Subject: Waiter robots for our restaurants

We lease equipment to restaurants and works canteens, and our customers can't find people to carry plates. We want a food-delivery robot with the figure of a waiter, holding two trays, one above the other. It should drive from the kitchen to a table by itself, announce the food, and go back when a guest on either side of the trays tells it to. We would take 150 a year at up to €7,500 each.

The trays carry 15 kg together, all of which may stand on the upper one. Each should measure at least 360 x 240 mm inside, hold a spilt half litre, and stand between 700 and 1,200 mm above the floor.

Aisles are narrow. The robot may be 650 mm wide and 1.8 m tall, and must turn on the spot inside a 1.2 m circle. Floors are on one level but have dips of up to 5 mm. We may mark them, not cut them. It should travel at 0.5 m/s or more. Two people must be able to carry it, so 65 kg at most.

We use 24 V equipment. Reckon on an average draw of 60 W over an 8 hour shift, and ten hours overnight to recharge. Our fitters must be able to change the batteries without taking the body off. Drinks will be spilt on it, and it is wiped down daily.

Fully loaded on the upper tray, it must stay upright on a 10 degree tilt. It must stop within 0.5 m from full speed when the stop button is pressed or the supply fails, and must not restart when the button is released. It must also stop for people in its way, both when driving and when turning.

## Design

**What 15 kg at arm's length does**

The load decides most of this robot. It stands high and ahead of the body, on a base that may not grow. I set the origin on the floor midway between the drive wheels; the robot faces -y and its left is +x.

I budget 48 kg, but adding up steel, batteries and shells gives nearer 54.5 kg, so I calculate with that. Empty, the robot has its centre 6 mm behind the axle. With 15 kg on the upper tray, 290 mm ahead, it weighs 69.5 kg and its centre moves forward by 15 x 296 / 69.5 = 64 mm. I estimate that centre at 536 mm high. A 10 degree tilt moves the weight's line by 536 x tan 10 = 95 mm, so the castors need clearly more than that on every side.

**Turning under the trays**

Driving the rear wheels and steering on front castors is the simple layout. With the axle 200 mm further back, though, the tray's front corner would swing at about 670 mm, outside the 600 mm allowed. I put two drive wheels on the middle axis and turn them against each other. The corner then swings at about 483 mm, a circle of 0.97 m.

Six 50 mm castors carry the rest: four in front and two behind. The front pair's swivels stand 249 mm ahead, under the trays, so the base bulges forward there. When they trail they touch at 226 mm, 168 mm ahead of the loaded centre. Against the tray load, the two batteries stand 120 mm behind the axle, and a 6.2 kg steel block lies 185 mm behind it on the bottom deck. The block makes up for the 6.6 kg that lithium batteries save over lead-acid ones.

Rigid drive wheels would hang free in a 5 mm dip while the castors stood on its edges. Each wheel therefore sits on a sprung arm, hinged 100 mm ahead of the axle, with 100 x sin 4.4 = 7.7 mm of travel each way. The spring gives 1.44 N/mm x 31.4 mm = 45 N, which is 76 N at the tyre by the 168:100 lever, or about 90 N with the drive's own weight. In a 5 mm dip about 70 N remains.

A trailing arm presses the wheel down when driving and eases it when braking. At a friction of 0.6, braking leaves 90 / (1 + 0.53 x 0.6) = 68 N on each tyre, so both can hold back 82 N. Even at a friction of 1 they reach only 118 N, which makes 118 x 0.536 = 63 N m. The weight holds the robot down with 682 N x 0.168 m = 115 N m, less 27 N m for what the wheels carry. With the load in the middle of the tray, braking won't lift the back. Without the steel block it could, with 68 N m against 63.

**Drive and stop**

At 150 rpm a 106 mm wheel would give 0.83 m/s, and a blocked castor could then throw an overloaded robot over. At 110 rpm it gives 0.61 m/s, which leaves 0.61² / 0.83² = 54 % of the energy. Rolling takes about 14 N (2 % of the weight) and a start at 0.4 m/s² another 28 N. Two bought 24 V, 25 W gear motors of 1.98 N m give 2 x 1.98 / 0.053 = 75 N. Their gearboxes shouldn't carry the wheels, so each wheel has its own shaft in two 6001 bearings, driven through a jaw coupling.

Stopping from full speed takes out 0.5 x 69.5 x 0.61² = 13 J. Over 0.5 m that is a mean of 26 N, within the tyres' grip. A mechanical brake would add cost and wear. Instead a relay on each driver board drops when the stop circuit opens or the supply fails, and puts the motor across a 6.8 ohm resistor. I expect 0.25 m. A latch keeps the drives off until someone presses Start on the screen.

**Carrying the trays**

A post rising from the base would be stiff, but it would take the middle out of the lower tray. The figure needs arms anyway, so they do the work. They don't move: driven joints would add nothing to serving and would break the price. Inside each shell runs a 25 x 2 steel tube, from a clamp at the mast almost to the wrist, where a welded steel bracket takes over. The upper tray's frame sits on the hands, and the lower one hangs from it on two side plates.

The worst case is all 15 kg at the front edge, 440 mm ahead, with one arm taking it. With rack and arm that is about 72 N m, or 72,000 / 770 = 93 MPa in the tube. Four M6 bolts at 7 N m press the clamp with about 23 kN, which grips 2 x 0.15 x 23,300 x 12.5 mm = 87 N m. A fifth bolt through the tube holds the tray if a clamp is left slack. The mast is 40 x 40 x 2 tube; the same load makes about 79 N m and 37 MPa at its upper cable hole.

The trays are formed ABS, about 418 x 275 mm inside, with a raised rim and a shallow well that drops into the frame's window. They lift out for washing.

**Shells at 150 a year**

Injection moulds for shells this large can't be repaid at this volume and price. Hand-laid glass fibre needs little tooling, but much labour on every piece. I split the body by shape:

- The skirt is one closed shape, so it is rotation-moulded. I choose nylon because it takes paint and glue.
- Torso, head, base ring and trays are open shapes, thermoformed in ABS on single-sided tools. Waistcoat, shirt and face surround are separate layers, which gives crisp steps at their edges.
- Arms, ears, hatch and speaker panel have ribs, pegs and undercuts, so they are printed in PA12 powder.

Nylon swells in room air. Over 800 mm, 0.5 to 0.8 % makes 4 to 6.4 mm. The torso therefore hangs on the mast, not on the skirt, and starts 9 mm above the waist band, lapping a lip on it.

The frame is laser-cut steel decks on turned pillars. Steel low down costs little and helps stability.

**Finding the way and seeing people**

A laser scanner and mapping would cope with moved tables, but they take a large bite from €7,500. Magnetic tape and coded cards on the floor need no cutting. Two track sensors ride 22.5 mm above the floor on aluminium brackets, which don't disturb the tape's field.

Two ultrasonic sensors look out under the lower tray, infrared sensors look along the floor, and a depth sensor behind the visor looks over the trays. One safety edge runs across the front of the base, and two run from its back round its sides, almost to the front one. The edges are for creeping at 0.1 m/s, not for cruising. When the robot turns on the spot, the controller keeps the trays' corners to that speed too.

**Cables, assembly and service**

The loom climbs inside the mast and branches to back, head and arms. Each side key's lead runs through the arm and a hollow bar to its box beside the trays. Motor leads have slack for the suspension.

The chassis is built from the bottom up; then ring, skirt and waist band are lowered over the mast. Chest, arms, head and rack follow. The hand plates are set half a degree nose up before the clamps are tightened. The back, with screen, key and stop button, is wired on the bench and goes on last, just before the trays, with two unlike plugs.

The batteries leave through a 230 x 400 mm hatch. Their bar's nuts are reached with a socket through holes in the top deck.

**Check against the brief**

- Payload 15 kg: arm tubes and mast carry it, as S235 yields at 235 MPa: the tubes see 93 MPa, and the edge of the mast's hole about 3 x 37 = 111 MPa. The clamps grip only a fifth more than the worst case asks, at an assumed friction; they, the tubes' bolt holes, the rack, palms and welds are to be tested.
- Tray size and spill: met; about 418 x 275 mm, over 2 litres.
- Tray height: met; from about 770 to 1,051 mm.
- Width 598 mm, height 1,600 mm, turning circle 0.97 m: met, and still met with the tray edges asked for below.
- Dips of 5 mm: the drive wheels stay on the floor, with 7.7 mm of travel. From a standstill in a sharp-edged dip, though, the fully loaded front pair carries about 300 N and needs √(25² - 20²) / 20 = 0.75 of that, 225 N, to climb out. The motors peak at 106 N, so this is missed. Stronger motors alone won't do, as at a friction of 0.6 the tyres grip with only about 160 N: stiffer suspension springs must be worked out together with them, and the restaurants asked how sharp their dips are. Whether the castors roll out at speed is to be tested.
- Speed: met; 0.61 m/s.
- Mass: met; about 54.5 kg, over my own budget of 48.
- 8 hours at 60 W: met on paper. Lead-acid batteries of this size hold 24 V x 22 Ah = 528 Wh, which gives 8.8 hours, but only 7 once they have aged to 80 %. The lithium iron phosphate ones hold 25.6 V x 25 Ah = 640 Wh, which gives 10.7 hours, and 8.5 at 80 %. To be tested, above all with aged batteries.
- Recharging: 25 Ah at 3 A takes 8.3 hours, plus topping up. To be tested.
- Tilt of 10 degrees: I estimate 15.3 with the castors turned the worst way and the load in the middle of the tray, and about 12.5 with all of it on one front quarter. To be tested.
- Stop within 0.5 m: 0.25 m expected. To be tested.
- No restart on release: provided by the latch. To be tested.
- Stopping for people: ahead, to be tested; in turns, missed. The base's sides have edges, but nothing watches the tray corners from the side. Safety edges must also line the fronts and sides of both trays, standing out past the touch keys even when squeezed. Being 35 mm thick, they make the robot at most 554 + 70 = 624 mm wide and its circle at most 2 x √(312² + 475²) = 1,137 mm. I still have to work out brackets that let the trays lift out, and a way for the edges' leads, as the hollow bars at the wrists have room only for those of the touch keys.
- Batteries without removing the body: met; the pair is 155 mm wide and, lifted 19 mm over its stops, passes under the top deck with 11 mm to spare and out through the hatch.
- Driving to a table by itself: tape, cards and their sensors provide for it. To be tested on a marked route.
- Announcing and going home: a voice module and a touch key on each side provide for them. To be tested.
- Spilt drinks and wiping: hatch and torso seams lap so that drinks run off. To be tested.
- Price: not costed; parts, labour and tools must be added up against €7,500 before release. Tape guidance, rigid arms and shells without injection moulds serve it; lithium batteries don't.

Some weak spots stay open. The castors take no ramps or door strips, and there is no holding brake for slopes; the buyer must still confirm that the routes have none. One I wouldn't accept is a blocked castor that still throws the overloaded robot over at 0.61 m/s, so an overloaded robot must be tested against a block. Under the forearms, the lower tray's rear corners have only about 120 mm of headroom, so tall glasses belong in the middle.

The model below has no edges on its trays yet, and can't start out of a sharp-edged dip under full load. I won't release it until both are put right.

design.py (build123d, millimetres) builds the pieces and their assembly, and ends with product, the parts list, where each made piece names the folder of its shop programs. Part 1 of 4:

FILE: design.py
import math
from functools import cache

from build123d import *


UP = (Align.CENTER, Align.CENTER, Align.MIN)
DOWN = (Align.CENTER, Align.CENTER, Align.MAX)
SIDES = (1, -1)  # left, right
CLEAR = {3: 3.4, 4: 4.5, 5: 5.5, 6: 6.6, 8: 9}  # clearance holes
PITCH = {3: 0.5, 4: 0.7, 5: 0.8, 6: 1, 8: 1.25}
SHEET, PLATE, THICK, HEAVY, STOUT = 2.28, 3.04, 4.76, 6.35, 7.94  # stock gauges
THICK_BEND = 7.2  # inside radius in thick aluminium
BOND, FACE_BOND, NECK_BOND = 0.15, 0.2, 0.3  # glue lines, the thicker on the free side of a formed shell

# Axes
WHEEL_D, WHEEL_W, WHEEL_X, AXLE_Z = 106, 30, 182, 53
PIVOT_X, PIVOT_Y, SPRING_Y, SWING = 110, -100, 68, 4.4  # trailing arms: driving presses the wheels down, and braking doesn't lever the back up
TOE_Y, TOE_R = -80, 222  # the base ring's front band is an arc about this y. It houses the front castors, out under the trays
CASTOR_RING, CASTOR_H = [(TOE_Y, 178, 18), (0, 213, 60), (0, 212, 140)], 70  # about this y: radius, and angle from the front to either side
DECK_Z, MIDDLE_Z, TOP_Z = CASTOR_H, 150, 350  # undersides of the decks
DECK_TOP, MIDDLE_TOP, TOP_TOP = DECK_Z + HEAVY, MIDDLE_Z + PLATE, TOP_Z + THICK

# Base ring
RING_Z, RING_D, RING_WALL, RING_EDGE, RING_DRAFT, TOE_BLEND = 47, 528, 3.3, 8, 3, 100
SOCKET_D, SOCKET_Z = 16, 59  # GX16 charging socket
BUMPER_H, BUMPER_T, BUMPER_HOLE = 25, 35, 8  # safety edges that trip within 5 mm and give 20 more
BUMPER_Z, BUMPER_ANGLES = RING_Z + BUMPER_H / 2, (42, 60)  # half of its crest and of its foot
REAR_BUMPER_ANGLES, REAR_BUMPER_TURN, REAR_LEAD_TURN = (54, 59), 64, 12  # one on each side, from the socket almost to the front one; its middle is turned so far from the socket

# Skirt. Rows of all sculpted shells: place along the shell, x from, x to, y from, y to, fullness (2 is an ellipse). Depths
HEM_Z, WAIST_Z, SKIRT_WALL, HEM_R, WAIST_R = DECK_TOP + RING_WALL, 882, 3.2, 10, 7
SKIRT_ROWS = [(60, -274, 274, -274, 274, 2), (130, -277, 277, -277, 277, 2), (200, -275, 275, -274, 274, 2), (310, -264, 264, -261, 261, 2),
              (420, -247, 247, -240, 240, 2), (530, -224, 224, -212, 212, 2), (660, -191, 191, -173, 173, 2.05), (760, -162, 162, -141, 141, 2.15), (900, -119, 119, -94, 94, 2.3)]
HEM_OPENING, WAIST_OPENING = 452, (216, 120, 50)  # rounded rectangles are width, height, corner radius
HEM_NOTCH = (180, 242, 25)  # from the middle to the back: it passes over the batteries
SKIRT_SCREW_R, RIVNUT_D, RIVNUT_HEAD = 240, 9, 13  # M6 rivet nuts in both flanges
WAIST_SCREWS, WAIST_WASHER, WAIST_PLAY = [(s * 28, v * 71) for s in SIDES for v in SIDES], 3, 2  # the band shifts so far, to be centred on the mast
GRILLE_Z, GRILLE_D, GRILLE_PITCH, GRILLE_HOLE = 750, 92, 8, 4
SONAR_X, SONAR_Z, SONAR_HOLE, SONAR_DIP, SONAR_SPLAY = 76, 745, 19, 20, 8  # their 30 degree beams pass under the lower tray
SONAR_D, SONAR_L, SONAR_OUT, SONAR_SEAT, SONAR_NUT = 18, 55, 8, 21, (24, 4)  # its face and its outer nut's seat, along the beam from the skirt's skin
PANEL, PANEL_T, CUP_D, POD_D, SPEAKER_Y, SPEAKER_CUT, SPEAKER_SCREWS, SPEAKER_FLANGE = (200, 116, 30), 3, 94, 33, -110, 73, 63, 0.8
HATCH_OPENING, HATCH_Z, HATCH_LAP, HATCH_T, HATCH_GAP, LOCK_Z, HOOK_X = (230, 400, 25), 355, 10, 3, 0.8, 528, 60
HATCH_SILL, HATCH_TOP = HATCH_Z - HATCH_OPENING[1] / 2, HATCH_Z + HATCH_OPENING[1] / 2

# Torso. Waistcoat, shirt front and nape are formed singly and bonded, to give the step between them
BELT_TOP, BELT_ROW, BELT_WALL, BELT_FLANGE = 903, (-121, 121, -97, 97, 2.3), 3, 4
TORSO_Z, BELT_LIP, LIP_H = 912, 11.5, 22  # the torso hangs on the mast and laps the band's lip. The nylon skirt is drawn dry: it swells in room air and closes most of the gap
TORSO_WALL, SHIRT_WALL, TORSO_W, SEAT_DRAFT, BACK_Y, YOKE_Z, NECK_TOP = 2.7, 2.2, 344, 2, 94, 1264, 1352
TORSO_ROWS = [(895, -116, 116, -92, 92, 2.3), (925, -118, 118, -93, 93, 2.3), (960, -126, 126, -96, 95, 2.4), (995, -135, 135, -102, 100, 2.5), (1035, -146, 146, -111, 108, 2.6),
              (1075, -156, 156, -118, 112, 2.7), (1115, -164, 164, -117, 113, 2.8), (1160, -173, 173, -107, 112, 2.8), (1205, -177, 177, -91, 104, 2.8), (1235, -176, 176, -78, 88, 2.8),
              (1250, -169, 169, -69, 75, 2.7), (1258, -147, 147, -65, 69, 2.5), (1264, -114, 114, -62, 65, 2.3), (1273, -82, 82, -59, 60, 2.1), (1285, -63, 63, -56.5, 56.5, 2),
              (1302, -55, 55, -55, 55, 2), (1400, -55, 55, -55, 55, 2)]
LAPEL = [(59, 921), (54.5, 990), (53, 1060), (55.5, 1120), (62, 1174), (84, 1227), (137, 1286)]  # the waistcoat's edge, three arcs: x, z
LAPEL_CORNER = 8.5
SHIRT_W, NAPE_Z, NAPE_TOP, SEAM = 250, 1238, 1344, 0.6
STRIP_W, STRIP_T, STRIP_Z, STRIP_STEP_Z, STRIP_NOTCH = 20, 2, (932, 1340), 984, 48  # its step starts above the shirt's edge; the notch passes the arm
SHOULDER_Z, ARMHOLE, ARMHOLE_X, ARMHOLE_Z = 1208, (36, 54), 182, 1209
MAST, MAST_WALL, MAST_TOP = 40, 2, 1400
CHEST_Y = -MAST / 2 - PLATE  # front of the chest plate
CHEST_SCREWS = [(s * 32, z) for s in SIDES for z in (1055, 1145)]
BACK_SCREWS = [(s * x, z) for s in SIDES for x, z in ((72, 1030), (98, 1135))]
SCREEN, SCREEN_BODY, SCREEN_T, SCREEN_DEEP, SCREEN_Z, SCREEN_SCREWS = (184, 140, 5), (156, 116, 5), 9, 35, 1132, (168, 126)
BUTTON_X, BUTTON_Z, BUTTON_HOLE = 32, 1022, 22.3  # IEC 60947 panel holes
BACK_PLUGS_AT, LOOP_Z = (58, 37, 957), 890  # the back's two leads hang down to there and rise to their plugs, which reach 250 behind their place

# Arms
ARM_X, ARM_WALL, ARM_ROOT_Z, ARM_HOLE = 197, 2.5, 1135, 52
ARM_ROWS = [(853, 190, 202, -28, -16, 2), (858, 177, 215, -41, -3, 2), (872, 164, 228, -55, 11, 2), (895, 158, 233, -61, 17, 2.1), (930, 160, 233, -59, 17, 2.2), (990, 165, 233, -54, 21, 2.2),
            (1070, 170, 236, -50, 30, 2.3), (1135, 174, 240, -48, 39, 2.4), (1165, 165, 241, -48, 43, 2.5), (1195, 152, 242, -48, 46, 2.6), (1226, 150, 239, -44, 44, 2.6),
            (1242, 151, 231, -36, 36, 2.5), (1251, 155, 217, -23, 23, 2.4), (1254, 164, 203, -8, 8, 2.2)]
FOREARM_ROWS = [(20, 165, 227, 860, 922, 2), (60, 160, 222, 869, 936, 2), (120, 150, 212, 891, 958, 2), (200, 140, 196, 923, 987, 2), (265, 133, 183, 949, 1010, 2.1),  # place is -y, then x and z
                (300, 122, 181, 964, 1018, 2.3), (335, 112, 179, 977, 1020, 2.6), (375, 108, 176, 986, 1019, 2.8), (410, 109, 171, 992, 1016, 2.8), (428, 116, 162, 997, 1013, 2.5), (435, 128, 150, 1001, 1009, 2.2)]
PALM_Z, PALM_WALL, KNUCKLE_Y = 1011, PLATE, -384
THUMB_ROOT, THUMB_TIP, THUMB_D = (128, -306, 996), (113, -358, 1000), 20
FINGER_GAPS = (125, 141, 157)
ELBOW, FORE_RISE, FORE_YAW = (ARM_X, -16, 884), 21, 9
ARM_TUBE_D, ARM_TUBE_WALL, ARM_BEND, ARM_TUBE_START, FORE_TUBE = 25, 2, 50, MAST / 2, 306
SADDLES_Z, FORE_SADDLES, ARM_PEG_D, ARM_PEGS_Y = (1010, 1120), (110, 240), 8, (-32, 14)
ARM_PEG_FIT, ARM_PEG_FREE = 8.3, 9.5  # holes for the pegs: one that locates and one that is free; the slot is as wide as the first and as long as the second
PALM_STRIP, PALM_LEG, PALM_FLAT, PALM_SCREWS, PALM_PAD = 19.3, 62, 46, (17, 35), (31, 12, 2)

# Head. The face surround is formed singly and bonded on, to give its step
HEAD_Z, HEAD_R, HEAD_V, HEAD_WALL, CHIN_Z = 1464, 122, 136, 2.5, -119
SURROUND_T, SURROUND_END, SURROUND_HALF, BROW, CHEEK = 2.2, -24, 76, (42, 86, 101), (74, 104, -52)  # BROW, CHEEK: x where the edge starts to rise, x and z where it ends
VISOR_W, VISOR_H, VISOR_BULGE, VISOR_CORNER, VISOR_T, VISOR_LEDGE = 190, 140, 9, 20, 2.2, 7
EAR_Z, EAR_SEAT, EAR_BASE, EAR_NECK, EAR_FACE, EAR_OUT, EAR_DRAFT = 10, 115, 120, 112, 90, 145, 1.2
EAR_SCREW_Y, EAR_SCREW_SEAT = 10, 4
EYE = [(31, 16), (41, 23), (51, 29), (62, 23), (72, 16)]
SMILE = [(10.5, -54), (21, -49), (31, -42)]
LAMPS = [(0, -56)] + [(s * x, z) for s in SIDES for x, z in EYE + SMILE]
LAMP_D, LAMP_H, LAMP_HOLE = 8, 11, 8.6
MASK_T, MASK_Y, MASK_FLOOR, MASK_POST, MASK_PLAY, MASK_CHAMFER = 1.2, -89, 4, 2.5, 0.3, 1
VISOR_IN = FACE_BOND + MASK_T + BOND  # the visor's inside, over the head's ball
BOARD_T, FACE_Y = 1.6, MASK_Y + MASK_FLOOR + MASK_POST  # front of the face board
FACE_OUTLINE = [(45, 48), (78, 26), (78, 6), (36, -63)]  # half of it
FACE_SCREWS, FACE_PLUG = [(s * x, z) for s in SIDES for x, z in ((36, 41), (46, -28))], (0, 38)
DEPTH_AT, DEPTH_DIP = (0, -113, 20), 25  # a depth sensor between the eyes looks over the trays, from their front rim to above the horizon
DEPTH_BOARD, DEPTH_NOSE, DEPTH_SCREWS, DEPTH_PLUG_H, DEPTH_POD, DEPTH_LEAD = (34, 18), (12, 8, 7), 26, 4, (40, 23), (-95, 54)  # its lead rises at that y to that z

# Bow tie
BOW_Y, BOW_Z, BOW_KNOT = -74, 1299, (18, 28, 44)
BOW_ROWS = [(3, -8, 8, -18, 18, 2.2), (12, -11, 10, -24, 24, 2.4), (26, -13, 11, -33, 31, 2.6), (42, -11, 11, -36, 36, 2.8), (50, -7, 10, -32, 35, 2.8), (54, 0, 7, -23, 26, 2.5)]  # place is x, then y and z
PEG_D, PEG_Z = 4, 1306  # a peg places each half of the collar on the neck
COLLAR_R = TORSO_ROWS[-1][2] - TORSO_WALL - BOND + NECK_BOND
COLLAR = [(COLLAR_R, 1311), (58, 1311), (68, 1285), (64, 1285), (COLLAR_R, 1301)]  # radius, z

# Tray rack
TRAY_W, TRAY_L, TRAY_H, TRAY_T, TRAY_RIM, TRAY_CORNER, TRAY_BILGE, TRAY_DRAFT = 443, 300, 27, 2.6, 7, 30, 12, 6  # length
WELL, WELL_DEEP = (300, 190, 20), 4.5
RACK_Y, TRAY_PITCH, BUFFER_T = -290, 248, 3  # the trays stand as near the body as the skirt lets the lower one
FRAME_Z = PALM_Z + THICK + BUFFER_T  # underside of the upper tray frame
FRAME_W, FRAME_L, FRAME_H, FRAME_SCREW_Y, FRAME_SCREW_Z = 445, 240, 27, 95, 17
FRAME_BREAK = 0.3  # on the cut edges, which fingers meet under the trays
HAND_Y, STUD_X, STUD_Y = -315, 196, 70  # middle of the hand plates, and the studs about it
HAND_PLATE_X, HAND_PLATE_L = (128, 214), 180
HANGER_TILT, HANGER_WEB, HANGER_TOP, HANGER_FOOT, HANGER_RAIL = 15, 84, -3, FRAME_L, 20  # outline
BAR_Y, BAR_Z, BAR_D, BAR_IN = -325, 998, 12, 175
BAR_BORE, BAR_SPIGOT, BAR_PITCH, BAR_RELIEF, BAR_THREAD = 6, 10, 1, 8.4, 11  # the bore passes a plug of three pins at 1.25
BOX, BOX_DEEP, BOX_WALL, BOX_AT, KEY_FACE, KEY_DEEP, KEY_PITCH = 86, 31, 2.5, (-305, 988), 4, 16, 60  # for a touch key of the 86 standard
BOX_X = FRAME_W / 2 + THICK  # outside of the hangers

# Drive units. Sizes along the axle run outward from the motor's face
MOTOR_X, MOTOR_D, MOTOR_LENGTHS, MOTOR_PILOT, MOTOR_PCD = 118, 42, (39, 62, 14), 25, 32  # gearbox, motor, encoder
MOTOR_SHAFT_D, MOTOR_SHAFT_L, MOTOR_FLAT = 8, 22, 3
SWING_X, SWING_DISC, SWING_EYE, SWING_EDGE, SWING_TAIL = MOTOR_X + HEAVY / 2, 36, 12.5, 10, 48
SEAT_W, SEAT_NOTCH, SEAT_HOLE, SEAT_TOP = 32, 6, 11.5, AXLE_Z + THICK / 2  # the hole clears the guide screw over the seat's whole arc
BOSS_D, BOSS_BORE, BOSS_L, BUSH_L, BUSH_FLANGE = 18, 12, 36, 10, 1
FORK_W, FORK_L, FORK_H, FORK_SCREWS = BOSS_L + 2 * (BUSH_FLANGE + 0.3 + PLATE), 52, 28, [(-10, -19), (10, -19), (0, 19)]
PIN_D, PIN_PLAY, PIN_HEAD, PIN_L, CLIP_GROOVE, CLIP_W, CLIP_Z = 10, 0.04, (14, 3), 48.5, 8, 1.05, 45.3  # for a DIN 6799 clip, with room for the fork's bends and coat
FLANGE_D, FLANGE_T, FLANGE_PCD, DOWEL_D, DOWEL_L = 68, 7, 58, 4, 12
DOWEL_SLOT = (5, 4.04)  # length, width: one dowel places the housing, the other only clocks it
BELL_D, BELL_BORE, BELL_END, NOSE_D, NOSE_BORE, NOSE_END, ACCESS_D = 48, 41, 41, 36, 24, 64, 6
BEARING_D, BEARING_BORE, BEARING_W, BEARING_Z = 28, 12, 8, 45  # two 6001
CIRCLIP_Z, CIRCLIP_GROOVE, CIRCLIP_W = BEARING_Z + 2 * BEARING_W, 29.4, 1.3  # DIN 472
COUPLING_D, COUPLING_Z, SET_SCREWS_Z = 25, (11.5, 40.5), (17, 35.5)
SHAFT_Z, STUB_D, STUB_FLAT, COLLAR_D, COLLAR_Z, SHAFT_TIGHT, SHAFT_PLAY, END_THREAD = (29.5, 78.5), 10, 4.2, 15, 41.5, 0.01, 0.02, 11
SPACER_D, SPACER_BORE, HUB_Z, KEY_W, KEY_L, KEY_Z, KEY_FLOOR = 16, 12.1, (65, 79), 4, 10, 71.5, 3.5  # DIN 6885
SPRING_WIRE, SPRING_D, SPRING_COILS, SPRING_FREE, SPRING_L = 1.8, 20, 12, 126, MIDDLE_Z - SEAT_TOP
POST_D, POST_Z, POST_THREAD, GUIDE_L, STOP_T = 14, 73, 14, 40, 4

# Chassis
DECK_R, DECK_TOE_R, TOP_R, TOP_X, TOP_FRONT = 252, 212, 200, 140, -120
MIDDLE_OUTLINE, MIDDLE_WINDOW, MIDDLE_WINDOW_Y = [(135, -175), (182, -20), (182, 112), (106, 186), (60, 238)], (170, 120, 20), -80  # half of it; it passes the hem's opening
MOTOR_SLOT, WHEEL_BAY, SPRING_BAY = 30, (100, 208, 58), (142, 90)  # half width; x from, x to, half length; x to, y to
PILLAR_D, PILLAR_THREAD = 16, 16
LOWER_PILLARS, UPPER_PILLARS = ([(s * x, y) for s in SIDES for x, y in places] for places in (((160, 95), (115, -155)), ((120, 100), (120, -100))))
CASTOR_D, CASTOR_W, CASTOR_TRAIL, CASTOR_PLATE, CASTOR_HOLES, CASTOR_T = 50, 20, 23, 60, 48, 2
SENSOR_Y, SENSOR_BRACKET, SENSOR_FOOT_SCREWS = 112, (110, 38, 50), (44, 25)  # width, foot, leg; x, in from the leg
TRACK, TRACK_Z, TRACK_SCREWS, IR_Z, IR_SCREWS = (160, 17, 35), 40, 90, 28, 37
READER, READER_Y, READER_SCREWS, READER_SPACER = (70, 40, 12), 62, 56, 25
DECK_GROMMETS, GROMMET_X, GROMMET = [(0, -129), (0, 129), (0, READER_Y)], 160, (25, 18)  # hole, bore
BATTERY, BATTERY_X, BATTERY_Y = (77, 181, 167), 38.75, 120  # the standard 12 V block, which lithium batteries share with lead-acid ones, set back against the trays' load
POLE, POLE_AT, POLE_WELL, BOOT_T = (10, 10, 9), (27.5, 78.5), (22, 24, 16), 3  # its poles are sunk in two corners
POCKET_PLAY, FOAM = 2, (110, 3, 12)  # foam on the stops takes up the batteries' scatter
BALLAST, BALLAST_Y, BALLAST_SCREWS = (165, 80, 60), 185, 100  # for the weight that lithium batteries save; the hem's notch passes over it
POCKET = (BATTERY_X + BATTERY[0] / 2 + POCKET_PLAY, BATTERY[1] / 2 + POCKET_PLAY)  # from its middle to the stops
ROD_L, BATTERY_BAR, BATTERY_STOP, STOP_SCREWS, SOCKET_HOLE = 195, (210, 24), (120, 25, 18), (45, 15), 18
ROD_X = POCKET[0] + STOP_SCREWS[1]
FOOT, FOOT_SCREWS, MAST_R, MAST_Z = 100, 72, 3, TOP_TOP + STOUT
LOOM_IN_Z, LOOM_OUT_Z = 430, 1100
CHEST_W, CHEST_Z, CHEST_WINDOW = 208, (1018, 1160), (63, 1095, 50)  # window: x, z, diameter
BACK_POST_D, BACK_POST_THREAD, BACK_POST_L = 10, 10, BACK_Y - TORSO_WALL + MAST / 2
SHOULDER_L, CLAMP_X, CLAMP, CLAMP_BOLTS = 150, 50, (44, 19, 50), (24, 34)  # half a clamp: length, thickness, height; its bolts' pitches
BOLT_HOLE = 7  # in the arm tube, round a fifth bolt: it leaves 2 degrees each way to level the trays, and holds them if a clamp is left slack
NECK_SCREWS = [(s * 9, z) for s in SIDES for z in (1368, 1390)]
MAST_NUT_D = 6  # M4 rivet nuts
HEAD_FRAME = [(20, -104), (20, -58), (66, -36), (80, EAR_Z - 12), (125, EAR_Z - 12), (125, EAR_Z + 12), (66, EAR_Z + 12), (50, -14)]  # half outline
HEAD_TAB_X, HEAD_TAB_Y = EAR_SEAT - HEAD_WALL - 0.4, 19

# Electrics on the top deck. Boards are width, length; plugs are x, y and their turn on the board
STANDOFF, BOARD_EDGE = 10, 5
BOARD_Z, PLUG_Z = TOP_TOP + STANDOFF, TOP_TOP + STANDOFF + BOARD_T
MAIN, MAIN_AT, DRIVER, DRIVERS_AT, MODULE, MODULES_AT = (80, 160), (97, 0), (66, 76), [(-99, 41), (-99, -41)], (52, 36), [(-36, -92), (24, -92)]
MAIN_PLUGS = {**{name: (-30, y, 90) for name, y in (("face", -42), ("depth", -27), ("right key", -11), ("screen", 6), ("left key", 23), ("switches", 42))},
              **{name: (30, y, 90) for name, y in (("right drive", -56), ("front track", -38), ("front infrared", -27), ("front edge", -17), ("cards", -5),
                                                   ("right edge", 7), ("left edge", 17), ("rear infrared", 27), ("rear track", 38), ("left drive", 56))},
              **{name: (x, 72, 0) for name, x in (("supply", -22), ("relay", -9), ("right sonar", 5), ("left sonar", 21))},  # this edge faces the hatch
              "voice": (-12, -72, 0), "radio": (12, -72, 0)}
DRIVER_PLUGS = {"supply": (0, -31, 0), "motor": (-26, 0, 90), "signal": (27, 0, 90)}
MODULE_SCREWS, MODULE_PLUG = 44, 10
RAIL_Y, RAIL_L, RAIL_SCREW_X, RAIL_UNIT, RAIL_TERMINALS = 150, 180, 80, 80, (25, 40)  # EN 60715 top hat 35 x 7.5; heights of the terminals
FUSE_X, BREAKER_X, RELAY_X, BLOCK_X, CHARGE_X, LOGIC_X, DIODE_X, CLAMPS_X = 59, 41, 23, -13, -44.5, -53, -62.5, (72, -71)
DRIVE_X, MINUS_X, PLUS_X, EARTH_AT = BLOCK_X + 18, BLOCK_X, BLOCK_X - 18, (BLOCK_X - 4, 96)  # the block's poles, and the screw that ties minus to the frame
LINK_FUSE, LINE_PLUG_L, ARM_PLUG, SCREEN_PLUG, SWITCH_PLUG, HEAD_PLUG_AT = (30, 18, 11), 24, (10, 7), (15, 7), (10, 9), (10, 38, 1430)
LOCK_D, LOCK_FLAT, LOCK_L, LOCK_DOOR, LOCK_CAM = 19, 16, 16, 10, 35


# Ways of drawing that several pieces share

def eased(rows, count):
    """Rows at even steps, on curves that pass through the given ones and never overshoot them."""
    steps = [math.hypot(b[0] - a[0], max(abs(v - u) for u, v in zip(a[1:5], b[1:5]))) for a, b in zip(rows, rows[1:])]
    rates = [[(v - u) / h for u, v in zip(a, b)] for a, b, h in zip(rows, rows[1:], steps)]
    slopes = [rates[0], *([2 * p * q / (p + q) if p * q > 0 else 0 for p, q in zip(a, b)] for a, b in zip(rates, rates[1:])), rates[-1]]
    out = []
    for i in range(count):
        s, k = i * sum(steps) / (count - 1), 0
        while k < len(steps) - 1 and s > steps[k]:
            s, k = s - steps[k], k + 1
        t, h = s / steps[k], steps[k]
        out.append([(1 + 2 * t) * (1 - t) ** 2 * a + t * (1 - t) ** 2 * h * p + t * t * (3 - 2 * t) * b + t * t * (t - 1) * h * q for a, b, p, q in zip(rows[k], rows[k + 1], slopes[k], slopes[k + 1])])
    return out


def ring_points(h, x0, x1, y0, y1, n, widest=None, count=24):
    """Points round one section, an oval of fullness n that is widest at that y, or else in the middle."""
    mid = (y0 + y1) / 2 if widest is None else widest
    turns = [polar(1, 45 + 360 * k / count) for k in range(count)]
    reach = [(abs(c) ** n + abs(s) ** n) ** (-1 / n) for c, s in turns]
    return [Vector((x0 + x1 + (x1 - x0) * c * r) / 2, mid + (y1 - mid if s > 0 else mid - y0) * s * r, h) for (c, s), r in zip(turns, reach)]


def closed_spline(points):
    return Wire(Edge.make_spline(points, periodic=True, parameters=list(range(len(points) + 1))))


def skin(rows, inset=0.0, count=24, at=Plane.XY, widest=None):
    """A smooth solid through rows along the plane's z, or the one that lies inset inside it."""
    grid = [ring_points(*row, widest) for row in eased(rows, count)]
    wires = []
    for i, ring in enumerate(grid):
        below, above = grid[max(i - 1, 0)], grid[min(i + 1, count - 1)]
        points = [p - (ring[(k + 1) % len(ring)] - ring[k - 1]).cross(above[k] - below[k]).normalized() * inset for k, p in enumerate(ring)]
        if i in (0, count - 1):
            points = [Vector(p.X, p.Y, sum(q.Z for q in points) / len(points)) for p in points]
        wires.append(closed_spline([at.from_local_coords(p) for p in points]))
    return Solid.make_loft(wires)


def slab(x=(-600, 600), y=(-600, 600), z=(-600, 2000)):
    """The room between limits, for trimming."""
    return Solid.make_box(x[1] - x[0], y[1] - y[0], z[1] - z[0], Plane((x[0], y[0], z[0])))


def rod(d, start, way, length):
    """A round boss or hole from start along way."""
    return Solid.make_cylinder(d / 2, length, Plane(start, z_dir=way))


def front(y):
    """The sketch plane (x, z) at y; it extrudes toward the front."""
    return Plane.XZ.offset(-y)


def oval(row, z, inset=0):
    x0, x1, y0, y1, n = row
    return Face(closed_spline(ring_points(z, x0 + inset, x1 - inset, y0 + inset, y1 - inset, n)))


def grown(size, by):
    """A rounded rectangle's sizes, larger all round."""
    return size[0] + 2 * by, size[1] + 2 * by, size[2] + by


def polar(r, angle):
    return r * math.cos(math.radians(angle)), r * math.sin(math.radians(angle))


def handed(part, side):
    return part if side > 0 else part.mirror(Plane.YZ)


def corners(width, length, about=(0, 0)):
    return [(about[0] + s * width / 2, about[1] + v * length / 2) for s in SIDES for v in SIDES]


def core(d):
    """The tap drill."""
    return round(d - PITCH[d] + 0.01, 1)


def tapped(d, start, way, depth):
    """A blind thread, drilled three pitches deeper."""
    return rod(d, start, way, depth) + rod(core(d), start, way, depth + 3 * PITCH[d])


def folded(points, t, r):
    """The section of a bent sheet with inside radius r: one face runs through the points, the other lies t to their left."""
    near = [Vector(p) for p in points]
    lefts = [Vector(0, 0, 1).cross((b - a).normalized()) for a, b in zip(near, near[1:])]
    far = [p + (u + v) * t / (1 + u.dot(v)) for p, u, v in zip(near, lefts[:1] + lefts, lefts + lefts[-1:])]
    with BuildSketch() as section:
        Polygon(*near, *far[::-1], align=None)
        for p, q, u, v in zip(near[1:], far[1:], lefts, lefts[1:]):
            for point, radius in zip((q, p) if u.cross(v).Z > 0 else (p, q), (r, r + t)):
                fillet(section.vertices().sort_by_distance(point)[0], radius)
    return section.sketch.face()


def discs(d, places):
    """Circles for a pattern of holes."""
    return [Face(Wire.make_circle(d / 2, Plane((x, y, 0)))) for x, y in places]


def rims(part, d):
    """The round edges of that diameter."""
    return part.edges().filter_by(GeomType.CIRCLE).filter_by(lambda edge: abs(2 * edge.radius - d) < 0.001).sort_by(Axis.Z)


def sleeve(d, bore, z0, z1):
    return rod(d, (0, 0, z0), (0, 0, 1), z1 - z0) - rod(bore, (0, 0, z0), (0, 0, 1), z1 - z0)


# Skirt and base ring

SKIRT_SCREWS = [polar(SKIRT_SCREW_R, 60 * k) for k in range(6)]
GRILLE_LINES = [(k - 5.5) * GRILLE_PITCH for k in range(12)]
GRILLE = [(x, GRILLE_Z + z) for z in GRILLE_LINES for x in GRILLE_LINES if math.hypot(x, z) < GRILLE_D / 2]
SPEAKER_HOLES = corners(SPEAKER_SCREWS, SPEAKER_SCREWS, (0, GRILLE_Z))


@cache
def skirt_skin(inset=0.0):
    return skin(SKIRT_ROWS, inset, 16)


@cache
def skirt_body(inset=0.0):
    """The skirt as it is moulded, shut at both ends."""
    with BuildPart() as body:
        add(skirt_skin(inset))
        add(slab(z=(HEM_Z + inset, WAIST_Z - inset)), mode=Mode.INTERSECT)
        ends = body.faces().filter_by(GeomType.PLANE).sort_by(Axis.Z)
        fillet(ends[0].edges(), HEM_R - inset)
        fillet(body.faces().filter_by(GeomType.PLANE).sort_by(Axis.Z)[-1].edges(), WAIST_R - inset)
    return body.part


def hem_opening():
    with BuildSketch() as opening:
        Circle(HEM_OPENING / 2)
        RectangleRounded(*HEM_NOTCH, align=(Align.CENTER, Align.MIN))
        fillet([v for v in opening.vertices() if v.Y > 1 and abs(math.hypot(v.X, v.Y) - HEM_OPENING / 2) < 0.01], 10)
    return opening.sketch.face()


def make_skirt():
    with BuildPart() as skirt:
        add(skirt_body())
        add(skirt_body(SKIRT_WALL), mode=Mode.SUBTRACT)
        with BuildSketch(Plane.XY.offset(HEM_Z)):
            add(hem_opening())
            with Locations(*SKIRT_SCREWS):
                Circle(RIVNUT_D / 2)
        with BuildSketch(Plane.XY.offset(WAIST_Z)):
            RectangleRounded(*WAIST_OPENING)
            with Locations(*WAIST_SCREWS):
                Circle(RIVNUT_D / 2)
        extrude(amount=2 * SKIRT_WALL, both=True, mode=Mode.SUBTRACT)
        with BuildSketch(front(0)):
            with Locations((0, HATCH_Z)):
                RectangleRounded(*HATCH_OPENING)
        extrude(amount=-300, mode=Mode.SUBTRACT)
        with BuildSketch(front(0)):
            with Locations(*GRILLE):
                Circle(GRILLE_HOLE / 2)
        extrude(amount=300, mode=Mode.SUBTRACT)
        add([sonar_plane(s) * rod(SONAR_HOLE, (0, 0, -SONAR_SEAT), (0, 0, 1), 2 * SONAR_SEAT) for s in SIDES], mode=Mode.SUBTRACT)
    return skirt.part


def skirt_y(x, z, inset=0.0):
    """Of the skirt's back."""
    return max(point.Y for point, _ in skirt_skin(inset).find_intersection_points(Axis((x, 0, z), (0, 1, 0))))


@cache
def sonar_plane(side):
    """Where a sonar's axis leaves the skirt; z runs along its beam."""
    (ahead, out), (flat, down) = polar(1, side * SONAR_SPLAY), polar(1, SONAR_DIP)
    return Plane((side * SONAR_X, -skirt_y(SONAR_X, SONAR_Z), SONAR_Z), (ahead, out, 0), (out * flat, -ahead * flat, -down))


def make_speaker_panel():
    """Bonded inside the skirt. Speaker and sonars shut its three cups, so that what is spilt through the grille runs out again."""
    inset = SKIRT_WALL + BOND
    with BuildPart(mode=Mode.PRIVATE) as cup:
        add(rod(CUP_D, (0, SPEAKER_Y - PANEL_T, GRILLE_Z), (0, -1, 0), 70))
        add([rod(8, (x, SPEAKER_Y, z), (0, -1, 0), 12) for x, z in SPEAKER_HOLES], mode=Mode.SUBTRACT)
        add(rod(SPEAKER_CUT, (0, SPEAKER_Y, GRILLE_Z), (0, -1, 0), 2 * PANEL_T))
    with BuildPart() as panel:
        with BuildSketch(front(-60)):
            with Locations((0, GRILLE_Z)):
                RectangleRounded(*PANEL)
        extrude(amount=120)
        add(skirt_skin(inset + PANEL_T), mode=Mode.SUBTRACT)
        add(rod(CUP_D + 2 * PANEL_T, (0, SPEAKER_Y, GRILLE_Z), (0, -1, 0), 70))
        add([sonar_plane(s) * rod(POD_D, (0, 0, -SONAR_SEAT - PANEL_T), (0, 0, 1), 50) for s in SIDES])
        add(skirt_skin(inset), mode=Mode.INTERSECT)
        add([cup.part, *(rod(2.3, (x, SPEAKER_Y, z), (0, -1, 0), 10) for x, z in SPEAKER_HOLES)], mode=Mode.SUBTRACT)
        for s in SIDES:  # a pocket keeps the outer nut from turning
            add([sonar_plane(s) * hexagon(SONAR_NUT[0] + 0.5, -SONAR_SEAT, 30), sonar_plane(s) * rod(SONAR_D + 0.4, (0, 0, 0), (0, 0, -1), SONAR_L)], mode=Mode.SUBTRACT)
    return panel.part


@cache
def hatch_plane():
    """The hatch's own frame: at its lock, z outward and y upward, square to its chord."""
    low, high = HATCH_SILL, HATCH_TOP
    out, catch = Vector(0, high - low, skirt_y(0, low) - skirt_y(0, high)).normalized(), Vector(0, skirt_y(8, LOCK_Z + LOCK_CAM - 3, SKIRT_WALL), LOCK_Z + LOCK_CAM - 3)
    return Plane(catch + out * (LOCK_L - 0.02) - Vector(1, 0, 0).cross(out) * LOCK_CAM, (-1, 0, 0), out)


def make_hatch():
    sill, seat = HATCH_SILL, hatch_plane()
    with BuildPart(mode=Mode.PRIVATE) as panel:
        with BuildSketch(front(150)):
            with Locations((0, HATCH_Z)):
                RectangleRounded(*grown(HATCH_OPENING, HATCH_LAP))
        extrude(amount=-150)
        add(skirt_skin(-HATCH_GAP - HATCH_T), mode=Mode.INTERSECT)
        add(skirt_skin(-HATCH_GAP), mode=Mode.SUBTRACT)
        for s in SIDES:  # hooks that stand on the sill and reach behind it
            x, y = s * HOOK_X, skirt_y(HOOK_X + 6, sill, SKIRT_WALL) - 1
            add([slab((x - 6, x + 6), (y - 4, y + SKIRT_WALL + 4), (sill, sill + 5)), slab((x - 6, x + 6), (y - 4, y), (sill - 6, sill))])
        for s in SIDES:  # lugs under the opening's top keep it from being lifted off its hooks
            y = skirt_y(HOOK_X - 6, HATCH_TOP)
            lug = Face(Wire.make_polygon([(s * HOOK_X - 6, y + out, HATCH_TOP - down) for out, down in ((-7, 7), (10, 7), (10, 0.4), (0, 0.4), (-7, 2.2))]))
            add(Solid.extrude(lug, (12, 0, 0)) & skirt_skin(-HATCH_GAP - HATCH_T / 2))
    with BuildPart() as hatch:
        add(seat.location.inverse() * panel.part)
        Cylinder(15, LOCK_DOOR, align=DOWN)
        add(rod(30, (0, 0, -LOCK_DOOR), (0, 0, -1), 10), mode=Mode.SUBTRACT)
        with BuildSketch():
            Circle(LOCK_D / 2 + 0.1)
            Rectangle(LOCK_FLAT + 0.2, 30, mode=Mode.INTERSECT)
        extrude(amount=-20, mode=Mode.SUBTRACT)
    return hatch.part


def ring_lean(z):
    """How far the ring's wall has drawn in from its lower edge."""
    return (z - RING_Z) * math.tan(math.radians(RING_DRAFT))


def with_toe(r, toe_r, blend):
    """A circle that swells toward the front."""
    y = ((r + blend) ** 2 - (toe_r + blend) ** 2 + TOE_Y ** 2) / (2 * TOE_Y)
    centres, toe = [Vector(s * math.sqrt((r + blend) ** 2 - y ** 2), y) for s in SIDES], Vector(0, TOE_Y)  # of the two blends
    behind, ahead = [c.normalized() * r for c in centres], [toe + (c - toe).normalized() * toe_r for c in centres]
    with BuildSketch() as outline:
        with BuildLine():
            ThreePointArc(behind[0], (0, r), behind[1])
            ThreePointArc(ahead[0], (0, TOE_Y - toe_r), ahead[1])
            for s, a, b in zip(SIDES, ahead, behind):
                RadiusArc(a, b, s * blend)
        make_face()
    return outline.sketch.face()


@cache
def ring_body(inset):
    """What the base ring encloses, from its lower edge or, inside, from further down."""
    low = RING_Z - 4 * inset
    within = inset + ring_lean(low)
    with BuildPart() as body:
        with BuildSketch(Plane.XY.offset(low)):
            add(with_toe(RING_D / 2 - within, TOE_R - within, TOE_BLEND + within))
        extrude(amount=HEM_Z - inset - low, taper=RING_DRAFT)
        fillet(body.faces().sort_by(Axis.Z)[-1].edges(), RING_EDGE - inset)
    return body.part


SOCKET_WAY = Vector(0, *polar(1, RING_DRAFT))
SOCKET_AT = Vector(0, RING_D / 2 - ring_lean(SOCKET_Z), SOCKET_Z)
BUMPER_LEADS = {"front": Plane((0, TOE_Y - TOE_R + ring_lean(BUMPER_Z), BUMPER_Z), z_dir=(0, 1, 0)),  # where each enters the ring; z inward
                **{name: Plane((*polar(RING_D / 2 - ring_lean(BUMPER_Z), turn), BUMPER_Z), z_dir=(*polar(-1, turn), 0)) for name, turn in (("left", 90 - REAR_LEAD_TURN), ("right", 90 + REAR_LEAD_TURN))}}


def make_base_ring():
    with BuildPart() as ring:
        add(ring_body(0))
        add(ring_body(RING_WALL), mode=Mode.SUBTRACT)
        with BuildSketch(Plane.XY.offset(HEM_Z)):
            add(hem_opening())
            with Locations(*SKIRT_SCREWS):
                Circle(RIVNUT_HEAD / 2 + 0.5)
        extrude(amount=-2 * RING_WALL, mode=Mode.SUBTRACT)
        add([rod(SOCKET_D + 0.5, SOCKET_AT + SOCKET_WAY, -SOCKET_WAY, 10), *(lead * rod(BUMPER_HOLE, (0, 0, -1), (0, 0, 1), 10) for lead in BUMPER_LEADS.values())], mode=Mode.SUBTRACT)
    return ring.part


# Torso

def make_waist_band():
    with BuildPart() as band:
        extrude(oval(BELT_ROW, WAIST_Z), amount=BELT_TOP - WAIST_Z, dir=(0, 0, 1))
        extrude(oval(BELT_ROW, WAIST_Z + BELT_FLANGE, BELT_WALL), amount=BELT_TOP - WAIST_Z - BELT_FLANGE - BELT_WALL, dir=(0, 0, 1), mode=Mode.SUBTRACT)
        extrude(oval(BELT_ROW, BELT_TOP, BELT_LIP), amount=LIP_H, dir=(0, 0, 1))  # lip inside the torso
        extrude(oval(BELT_ROW, BELT_TOP - 5, BELT_LIP + 2.4), amount=LIP_H + 6, dir=(0, 0, 1), mode=Mode.SUBTRACT)
        with BuildSketch(Plane.XY.offset(WAIST_Z)):
            RectangleRounded(*WAIST_OPENING)
            with Locations(*WAIST_SCREWS):
                Circle(3 + WAIST_PLAY)
        extrude(amount=BELT_FLANGE, mode=Mode.SUBTRACT)
        add([rod(RIVNUT_HEAD + 2 * WAIST_PLAY, (x, y, WAIST_Z), (0, 0, 1), 1.5) for x, y in WAIST_SCREWS], mode=Mode.SUBTRACT)
    return band.part


SHIRT_INSET = TORSO_WALL + BOND


@cache
def torso_skin(inset=0.0):
    return skin(TORSO_ROWS, inset, 38, widest=0)


@cache
def torso_body(inset):
    """The torso with flat seats for the arms, which lean in from the seam, and a flat back for the screen."""
    x, lean = TORSO_W / 2 - inset, math.tan(math.radians(SEAT_DRAFT))
    side = [(x - abs(y) * lean, y) for y in (-150, 0, BACK_Y - inset)]
    with BuildPart() as body:
        with BuildSketch(Plane.XY.offset(TORSO_Z - 14 + inset)):
            Polygon(*side, *[(-x, y) for x, y in side[::-1]], align=None)
        extrude(amount=NECK_TOP - TORSO_Z + 24 - 2 * inset)
        add(torso_skin(inset), mode=Mode.INTERSECT)
    return body.part


@cache
def torso_hollow(inset, wall):
    return torso_body(inset) - torso_body(inset + wall)


def torso_shell(way, inset, wall, width, heights):
    """What lies in front of (-1) or behind (1) the seam."""
    return torso_hollow(inset, wall) & slab((-width / 2, width / 2), sorted((way * SEAM / 2, way * 200)), heights)


def armholes(way):
    """Half of each hole, as a disc cutter leaves it."""
    return [rod(ARMHOLE[1], (s * ARMHOLE_X, -way, ARMHOLE_Z), (0, way, 0), ARMHOLE[0] / 2 + 1) for s in SIDES]


def shirt_window():
    with BuildSketch() as window:
        with BuildLine():
            for s in SIDES:
                for k in (0, 2, 4):
                    ThreePointArc(*[(s * x, z) for x, z in LAPEL[k:k + 3]])
            for x, z in (LAPEL[0], LAPEL[-1]):
                Line((-x, z), (x, z))
        make_face()
        fillet(window.vertices().group_by(Axis.Y)[0] + window.vertices().group_by(Axis.Y)[-1], LAPEL_CORNER)
    return window.sketch.face()


def make_waistcoat_front():
    with BuildPart() as waistcoat:
        add(torso_shell(-1, 0, TORSO_WALL, 400, (TORSO_Z, YOKE_Z)))
        add([Solid.extrude(front(1) * shirt_window(), (0, -150, 0)), *armholes(-1)], mode=Mode.SUBTRACT)
    return waistcoat.part


def make_waistcoat_back():
    with BuildPart() as waistcoat:
        add(torso_shell(1, 0, TORSO_WALL, 400, (TORSO_Z, YOKE_Z)))
        add(armholes(1), mode=Mode.SUBTRACT)
        with BuildSketch(front(BACK_Y)):
            with Locations((0, SCREEN_Z)):
                RectangleRounded(*grown(SCREEN_BODY, 0.5))
                with GridLocations(*SCREEN_SCREWS, 2, 2):
                    Circle(CLEAR[3] / 2)
            with Locations(*[(s * BUTTON_X, BUTTON_Z) for s in SIDES]):
                Circle(BUTTON_HOLE / 2)
            with Locations(*BACK_SCREWS):
                Circle(CLEAR[4] / 2)
        extrude(amount=2 * TORSO_WALL, mode=Mode.SUBTRACT)
    return waistcoat.part


def make_shirt_front():
    """Lies a step below the waistcoat, and carries the front of the neck."""
    with BuildPart() as shirt:
        add(torso_shell(-1, SHIRT_INSET, SHIRT_WALL, SHIRT_W, (TORSO_Z, NECK_TOP)))
        add(collar_peg(-1, PEG_D + 0.5), mode=Mode.SUBTRACT)
    return shirt.part


def make_nape():
    """Ends just under the head, so that the back comes off by itself."""
    with BuildPart() as nape:
        add(torso_shell(1, SHIRT_INSET, SHIRT_WALL, SHIRT_W, (NAPE_Z, NAPE_TOP)))
        add(collar_peg(1, PEG_D + 0.5), mode=Mode.SUBTRACT)
    return nape.part


@cache
def seam_strip():
    """Bonded into the chest, with a step for the shirt's edge. The back slides over its free half, so the seam stays in line and sheds drink."""
    inset, y = SHIRT_INSET + SHIRT_WALL + BOND, STRIP_W / 2
    lane = slab((0, 200), (-y, y), STRIP_Z) + slab((140, 200), (-ARMHOLE[0] / 2 - y, -y), (ARMHOLE_Z - ARMHOLE[1] / 2 - y, YOKE_Z))
    with BuildPart() as strip:
        add([torso_body(SHIRT_INSET) & (lane & slab(x=(SHIRT_W / 2 + 0.5, 200), z=(STRIP_STEP_Z, YOKE_Z))), torso_body(inset) & lane])
        add(torso_body(inset + STRIP_T), mode=Mode.SUBTRACT)
        add(slab(y=(-ARMHOLE[0] / 2, ARMHOLE[0] / 2), z=(ARMHOLE_Z - STRIP_NOTCH / 2, ARMHOLE_Z + STRIP_NOTCH / 2)), mode=Mode.SUBTRACT)
    return strip.part


def make_seam_strip_left():
    return seam_strip()


def make_seam_strip_right():
    with BuildPart() as strip:
        add(handed(seam_strip(), -1))
    return strip.part


def make_chest_block():
    """Bonded inside the shirt front; its four posts take the screws from the chest plate."""
    inset, (x, low), high = SHIRT_INSET + SHIRT_WALL + BOND, CHEST_SCREWS[0], CHEST_SCREWS[1][1]
    with BuildPart() as block:
        add(slab((-x - 12, x + 12), (-150, -60), (low - 12, high + 12)) - torso_skin(inset + 3))
        add([rod(13, (x, CHEST_Y, z), (0, -1, 0), 110) for x, z in CHEST_SCREWS])
        add(torso_skin(inset), mode=Mode.INTERSECT)
        add([rod(5, (x, CHEST_Y, z), (0, -1, 0), 12) for x, z in CHEST_SCREWS], mode=Mode.SUBTRACT)  # for M4 inserts
    return block.part


def collar_peg(way, d):
    return rod(d, (0, way * (COLLAR_R + 1), PEG_Z), (0, -way, 0), 5)


def collar_half(way):
    with BuildPart() as half:
        with BuildSketch(Plane.XZ):
            Polygon(*COLLAR, align=None)
        revolve(axis=Axis.Z)
        add(slab(y=sorted((way * SEAM / 2, way * 100))), mode=Mode.INTERSECT)
        add(collar_peg(way, PEG_D))
    return half.part


def make_collar():
    return collar_half(1)


def make_bow_tie():
    wing = skin(BOW_ROWS, 0, 12, Plane((0, BOW_Y, BOW_Z), (0, 1, 0), (1, 0, 0)))
    fold = skin([(8, -3, 3, -1, 1, 2), (30, -5, 5, -4, 4, 2), (60, -12, 12, -8, 8, 2)], 0, 6, Plane((0, BOW_Y - 13.5, BOW_Z - 2), (0, 1, 0), (1, 0, 0)))
    with BuildPart() as tie:
        add(collar_half(-1))
        add([handed(wing - fold, s) for s in SIDES])
        with BuildPart(Location((0, BOW_Y + 1, BOW_Z))) as knot:
            Box(*BOW_KNOT)
            fillet(knot.edges(), 8)
    return tie.part


# Arms

FORWARD = Plane((0, 0, 0), (1, 0, 0), (0, -1, 0))
FORE_FLAT = Vector(-math.sin(math.radians(FORE_YAW)), -math.cos(math.radians(FORE_YAW)), 0)
FORE_WAY = FORE_FLAT * math.cos(math.radians(FORE_RISE)) + Vector(0, 0, math.sin(math.radians(FORE_RISE)))
ARM_PATH = [Vector(ARM_TUBE_START, 0, SHOULDER_Z), Vector(ARM_X, 0, SHOULDER_Z), Vector(ELBOW), Vector(ELBOW) + FORE_WAY * FORE_TUBE]
WRIST = Vector(ELBOW) + FORE_WAY * ((PALM_Z - PLATE - STOUT / 2 - ELBOW[2]) / FORE_WAY.Z)  # where the palm bracket turns level
PALM_HOLES, PAD_X = [WRIST + FORE_FLAT * d for d in PALM_SCREWS], sum(PALM_SCREWS) / 2
ARM_PEGS = [(y, z) for z in SADDLES_Z for y in ARM_PEGS_Y]


@cache
def arm_skin(inset=0.0):
    return skin(ARM_ROWS, inset, 40)


@cache
def forearm_skin(inset=0.0):
    return skin(FOREARM_ROWS, inset, 28, FORWARD)

@cache
def upper_arm():
    """The left upper arm from shoulder to elbow, before it is parted."""
    root, down = TORSO_W / 2 + 0.5, (ARM_PATH[2] - ARM_PATH[1]).normalized()
    with BuildPart(mode=Mode.PRIVATE) as room:
        add(arm_skin(ARM_WALL))
        add([slab(x=(0, root + ARM_WALL), z=(ARM_ROOT_Z, 2000)), *(slab(z=(z - 2, z + 2)) for z in SADDLES_Z)], mode=Mode.SUBTRACT)  # two saddles grip the tube
        add([rod(ARM_PEG_D + 2 * ARM_WALL, (ARM_X - 8, y, z), (1, 0, 0), 16) for y, z in ARM_PEGS], mode=Mode.SUBTRACT)
        add(slab(y=(-100, -30), z=(0, 945)) - arm_skin(2 * ARM_WALL), mode=Mode.SUBTRACT)  # a thick rim where the forearm is bonded on
    with BuildPart() as arm:
        add(arm_skin())
        add(slab(x=(0, root), z=(ARM_ROOT_Z, 2000)), mode=Mode.SUBTRACT)
        add(room.part, mode=Mode.SUBTRACT)
        add(rod(ARM_HOLE, (root - 1, 0, ARMHOLE_Z), (1, 0, 0), 6), mode=Mode.SUBTRACT)
        add(rod(ARM_TUBE_D + 2 * BOND, ARM_PATH[1] + down * 70, down, 150), mode=Mode.SUBTRACT)
        add([rod(10, (ARM_X + 22, -8, z - 5), (0, 0, 1), 10) for z in SADDLES_Z], mode=Mode.SUBTRACT)  # cable way
        add(forearm_skin(ARM_WALL) & slab(y=(-120, -36)), mode=Mode.SUBTRACT)
    return arm.part


def arm_outer(side):
    """A hole and a slot place it on the inner half's rear pegs; the front pegs are bonded in free holes"""
    (ahead, behind), (low, high) = ARM_PEGS_Y, SADDLES_Z
    with BuildPart() as half:
        add(handed(upper_arm() & slab(x=(ARM_X + BOND / 2, 600)), side))
        with BuildSketch(Plane.YZ.offset(side * ARM_X)):
            with Locations((behind, high)):
                Circle(ARM_PEG_FIT / 2)
            with Locations((behind, low)):
                SlotOverall(ARM_PEG_FREE, ARM_PEG_FIT, rotation=90)
            with Locations((ahead, low), (ahead, high)):
                Circle(ARM_PEG_FREE / 2)
        extrude(amount=side * 9, mode=Mode.SUBTRACT)
    return half.part


def arm_inner(side):
    """Four pegs line it up with the outer half"""
    with BuildPart() as half:
        add(handed(upper_arm() & slab(x=(0, ARM_X - BOND / 2)), side))
        add([rod(ARM_PEG_D, (side * (ARM_X - 1), y, z), (side, 0, 0), 7) for y, z in ARM_PEGS])
        chamfer([edge for edge in rims(half, ARM_PEG_D) if side * edge.arc_center.X > ARM_X], 0.5)
    return half.part


def make_arm_outer_left():
    return arm_outer(1)


def make_arm_outer_right():
    return arm_outer(-1)


def make_arm_inner_left():
    return arm_inner(1)


def make_arm_inner_right():
    return arm_inner(-1)


@cache
def forearm_in_place():
    """The left forearm and open hand, palm up."""
    thumb = Vector(THUMB_TIP) - Vector(THUMB_ROOT)
    with BuildPart(mode=Mode.PRIVATE) as digit:
        with BuildSketch(Plane.XZ):
            with Locations((0, thumb.length / 2)):
                SlotCenterToCenter(thumb.length, THUMB_D, rotation=90)
            split(bisect_by=Plane.YZ)
        revolve(axis=Axis.Z)
    with BuildPart(mode=Mode.PRIVATE) as saddles:  # bonded to the tube, with notches for the palm bracket and the key's lead to pass
        with BuildSketch(*(forearm_plane(1).offset(along) for along in FORE_SADDLES)):
            Rectangle(90, 90)
            Circle(ARM_TUBE_D / 2 + BOND, mode=Mode.SUBTRACT)
            Rectangle(PALM_STRIP + 1, 22, align=(Align.CENTER, Align.MAX), mode=Mode.SUBTRACT)
            Rectangle(21, 8, align=(Align.MIN, Align.CENTER), mode=Mode.SUBTRACT)
        extrude(amount=5, both=True)
    with BuildPart() as forearm:
        add(forearm_skin())
        add(Plane(THUMB_ROOT, z_dir=thumb) * digit.part)
        add(slab(y=(-600, -36), z=(0, PALM_Z)), mode=Mode.INTERSECT)
        add((forearm_skin(ARM_WALL) & slab(y=(KNUCKLE_Y + 2, 0), z=(0, PALM_Z - PALM_WALL))) - saddles.part, mode=Mode.SUBTRACT)
        add(arm_skin(-BOND), mode=Mode.SUBTRACT)
        add([slab((x - 1, x + 1), (-600, KNUCKLE_Y - 4)) for x in FINGER_GAPS], mode=Mode.SUBTRACT)
        with BuildSketch(Plane(WRIST + FORE_FLAT * PAD_X, FORE_FLAT, (0, 0, 1))):  # window for the palm pad
            RectangleRounded(*grown(PALM_PAD, 0.4))
        extrude(amount=STOUT, mode=Mode.SUBTRACT)
        add(rod(BAR_D + 0.6, (BAR_IN - 5, BAR_Y, BAR_Z), (1, 0, 0), 30), mode=Mode.SUBTRACT)
    return forearm.part


def forearm_plane(side):
    return Plane((side * ELBOW[0], *ELBOW[1:]), (-FORE_FLAT.Y, side * FORE_FLAT.X, 0), (side * FORE_WAY.X, FORE_WAY.Y, FORE_WAY.Z))


def forearm_along_z(side):
    with BuildPart() as forearm:
        add(forearm_plane(side).location.inverse() * handed(forearm_in_place(), side))
    return forearm.part


def make_forearm_left():
    return forearm_along_z(1)


def make_forearm_right():
    return forearm_along_z(-1)


# Head; its pieces are drawn about its middle

@cache
def ball(out=0.0):
    with BuildPart() as egg:
        with BuildSketch(Plane.XZ.rotated((0, 0, 40))):
            Ellipse(HEAD_R + out, HEAD_V + out)
            split(bisect_by=Plane.YZ)
        revolve(axis=Axis.Z)
    return egg.part.solid()


def visor_outline(grow):
    x, z = VISOR_W / 2 - VISOR_BULGE, VISOR_H / 2
    with BuildSketch() as outline:
        with BuildLine():
            for s in SIDES:
                ThreePointArc((s * x, -z), (s * VISOR_W / 2, 0), (s * x, z))
                Line((-x, s * z), (x, s * z))
        make_face()
        fillet(outline.vertices(), VISOR_CORNER)
        if grow:
            offset(amount=grow)
    return outline.sketch.face()


def visor_room(grow):
    return Solid.extrude(front(0) * visor_outline(grow), (0, -150, 0))


def head_half(way, inset, past=0):
    """The head's body in front of (-1) or behind (1) the seam, with flat seats under the ears that lean in from it."""
    side = [(EAR_SEAT - inset - y * math.tan(math.radians(EAR_DRAFT)), way * y) for y in (-past, 150)]
    with BuildPart() as half:
        with BuildSketch():
            Polygon(*side, *[(-x, y) for x, y in side[::-1]], align=None)
        extrude(amount=150, both=True)
        add(ball(-inset), mode=Mode.INTERSECT)
    return half.part


def head_shell(way):
    with BuildPart() as shell:
        add(head_half(way, 0, -SEAM / 2) & slab(z=(CHIN_Z, 200)))
        add(head_half(way, HEAD_WALL, 1), mode=Mode.SUBTRACT)
        add(rod(CLEAR[4], (-150, way * EAR_SCREW_Y, EAR_Z), (1, 0, 0), 300), mode=Mode.SUBTRACT)
    return shell.part


def make_head_front():
    with BuildPart() as head:
        add(head_shell(-1))
        add(visor_room(-VISOR_LEDGE), mode=Mode.SUBTRACT)
    return head.part


def make_head_back():
    return head_shell(1)


def surround_outline():
    with BuildSketch() as outline:
        with BuildLine():
            for x0, x1, z1, z0 in ((*BROW, SURROUND_HALF), (*CHEEK, -SURROUND_HALF)):
                Line((-x0, z0), (x0, z0))
                for s in SIDES:
                    TangentArc((s * x0, z0), (s * x1, z1), tangent=(s, 0))
                    Line((s * x1, z1), (s * 140, z1))
            for s in SIDES:
                Line((s * 140, BROW[2]), (s * 140, CHEEK[2]))
        make_face()
        fillet([v for v in outline.vertices() if abs(abs(v.X) - CHEEK[1]) < 0.01 or abs(abs(v.X) - BROW[1]) < 0.01], LAPEL_CORNER)
    return outline.sketch.face()


def make_face_surround():
    with BuildPart() as surround:
        with BuildSketch(front(SURROUND_END)):
            add(surround_outline())
            add(visor_outline(0), mode=Mode.SUBTRACT)
        extrude(amount=150, dir=(0, -1, 0))
        add(ball(FACE_BOND + SURROUND_T), mode=Mode.INTERSECT)
        add(ball(FACE_BOND), mode=Mode.SUBTRACT)
    return surround.part


def make_visor():
    """Tinted and unbroken: the lamps glow behind it, and its dye passes the depth sensor's infrared."""
    with BuildPart() as visor:
        add(visor_room(-0.5))
        add(ball(VISOR_IN + VISOR_T), mode=Mode.INTERSECT)
        add(ball(VISOR_IN), mode=Mode.SUBTRACT)
    return visor.part


DEPTH_PLANE = Plane(DEPTH_AT, (1, 0, 0), (0, *polar(-1, DEPTH_DIP)))  # on the depth sensor's nose; z along its view
DEPTH_HOLES = [(s * DEPTH_SCREWS / 2, 0) for s in SIDES]


def make_lamp_mask():
    """A dark dish that plugs the head's window. It carries the face board and the depth sensor, and its flange centres the surround."""
    plug, back, seat = -VISOR_LEDGE - MASK_PLAY, MASK_Y + MASK_FLOOR, -DEPTH_NOSE[2]
    with BuildPart(mode=Mode.PRIVATE) as pod:
        Box(*DEPTH_POD, 40, align=DOWN)
    with BuildPart(mode=Mode.PRIVATE) as room:  # the sensor goes in from behind
        Box(DEPTH_NOSE[0] + 2 * MASK_PLAY, DEPTH_NOSE[1] + 2 * MASK_PLAY, -seat, align=DOWN)
        with Locations((0, 0, seat)):
            Box(*(v + 2 * MASK_PLAY for v in DEPTH_BOARD), 35, align=DOWN)
        add([rod(2.3, (x, y, seat), (0, 0, 1), 5.5) for x, y in DEPTH_HOLES])
    with BuildPart() as mask:
        add(visor_room(-MASK_PLAY))
        add(ball(FACE_BOND + MASK_T), mode=Mode.INTERSECT)
        add(ball(FACE_BOND), mode=Mode.SUBTRACT)
        add((ball(FACE_BOND + MASK_T / 2) & visor_room(plug)) - (ball(-HEAD_WALL) & slab(y=(back, 0))))
        *cheeks, underside, _ = mask.faces().filter_by(GeomType.REVOLUTION).sort_by(SortBy.AREA)  # flange and plug lead in, and have no feather edge
        chamfer([*underside.outer_wire().edges(), *(edge for cheek in cheeks for edge in cheek.edges() if edge.center().Y > back + 0.1)], MASK_CHAMFER)
        add(visor_room(plug - 2) & slab(y=(-150, MASK_Y)), mode=Mode.SUBTRACT)
        add((DEPTH_PLANE * pod.part) & slab(y=(-150, back)))
        add([DEPTH_PLANE * room.part, slab((-4, 4), (DEPTH_LEAD[0] - 5, back), (DEPTH_AT[2] + 10, DEPTH_LEAD[1] + 3))], mode=Mode.SUBTRACT)
        add([rod(7, (x, FACE_Y, z), (0, -1, 0), MASK_POST) for x, z in FACE_SCREWS])
        add([rod(2.3, (x, FACE_Y, z), (0, -1, 0), 5.6) for x, z in FACE_SCREWS], mode=Mode.SUBTRACT)
        add([rod(LAMP_HOLE, (x, back, z), (0, -1, 0), MASK_FLOOR) for x, z in LAMPS], mode=Mode.SUBTRACT)
    return mask.part


def ear_plane(side):
    """In the head's frame: z outward, y upward."""
    return Plane((side * EAR_SEAT, 0, EAR_Z), (0, side, 0), (side, 0, 0))


def make_ear_cap():
    neck, top, low = EAR_NECK - EAR_SEAT, EAR_OUT - EAR_SEAT, -25
    with BuildPart() as ear:
        with BuildSketch(Plane.XZ) as section:
            Polygon((0, low), (EAR_BASE / 2, low), (EAR_BASE / 2, neck), (EAR_FACE / 2, top), (0, top), align=None)
            fillet(section.vertices().group_by(Axis.Y)[-1].sort_by(Axis.X)[-1], 5)
            Polygon((0, low), (EAR_BASE / 2 - 2.5, low), (EAR_BASE / 2 - 2.5, neck - 1), (EAR_FACE / 2 - 2, top - 2.5), (0, top - 2.5), align=None, mode=Mode.SUBTRACT)
        revolve(axis=Axis.Z)
        add(ear_plane(1).location.inverse() * ball(FACE_BOND + SURROUND_T + 0.3), mode=Mode.SUBTRACT)
        with GridLocations(2 * EAR_SCREW_Y, 0, 2, 1):  # screws
            with Locations((0, 0, -1)):
                Cylinder(6.5, top - 1, align=UP)
        add([ear_plane(1).location.inverse() * head_half(way, -FACE_BOND) for way in SIDES], mode=Mode.SUBTRACT)
        with Locations((0, 0, top)), GridLocations(2 * EAR_SCREW_Y, 0, 2, 1):
            CounterBoreHole(CLEAR[4] / 2, 4, top - EAR_SCREW_SEAT)
    return ear.part
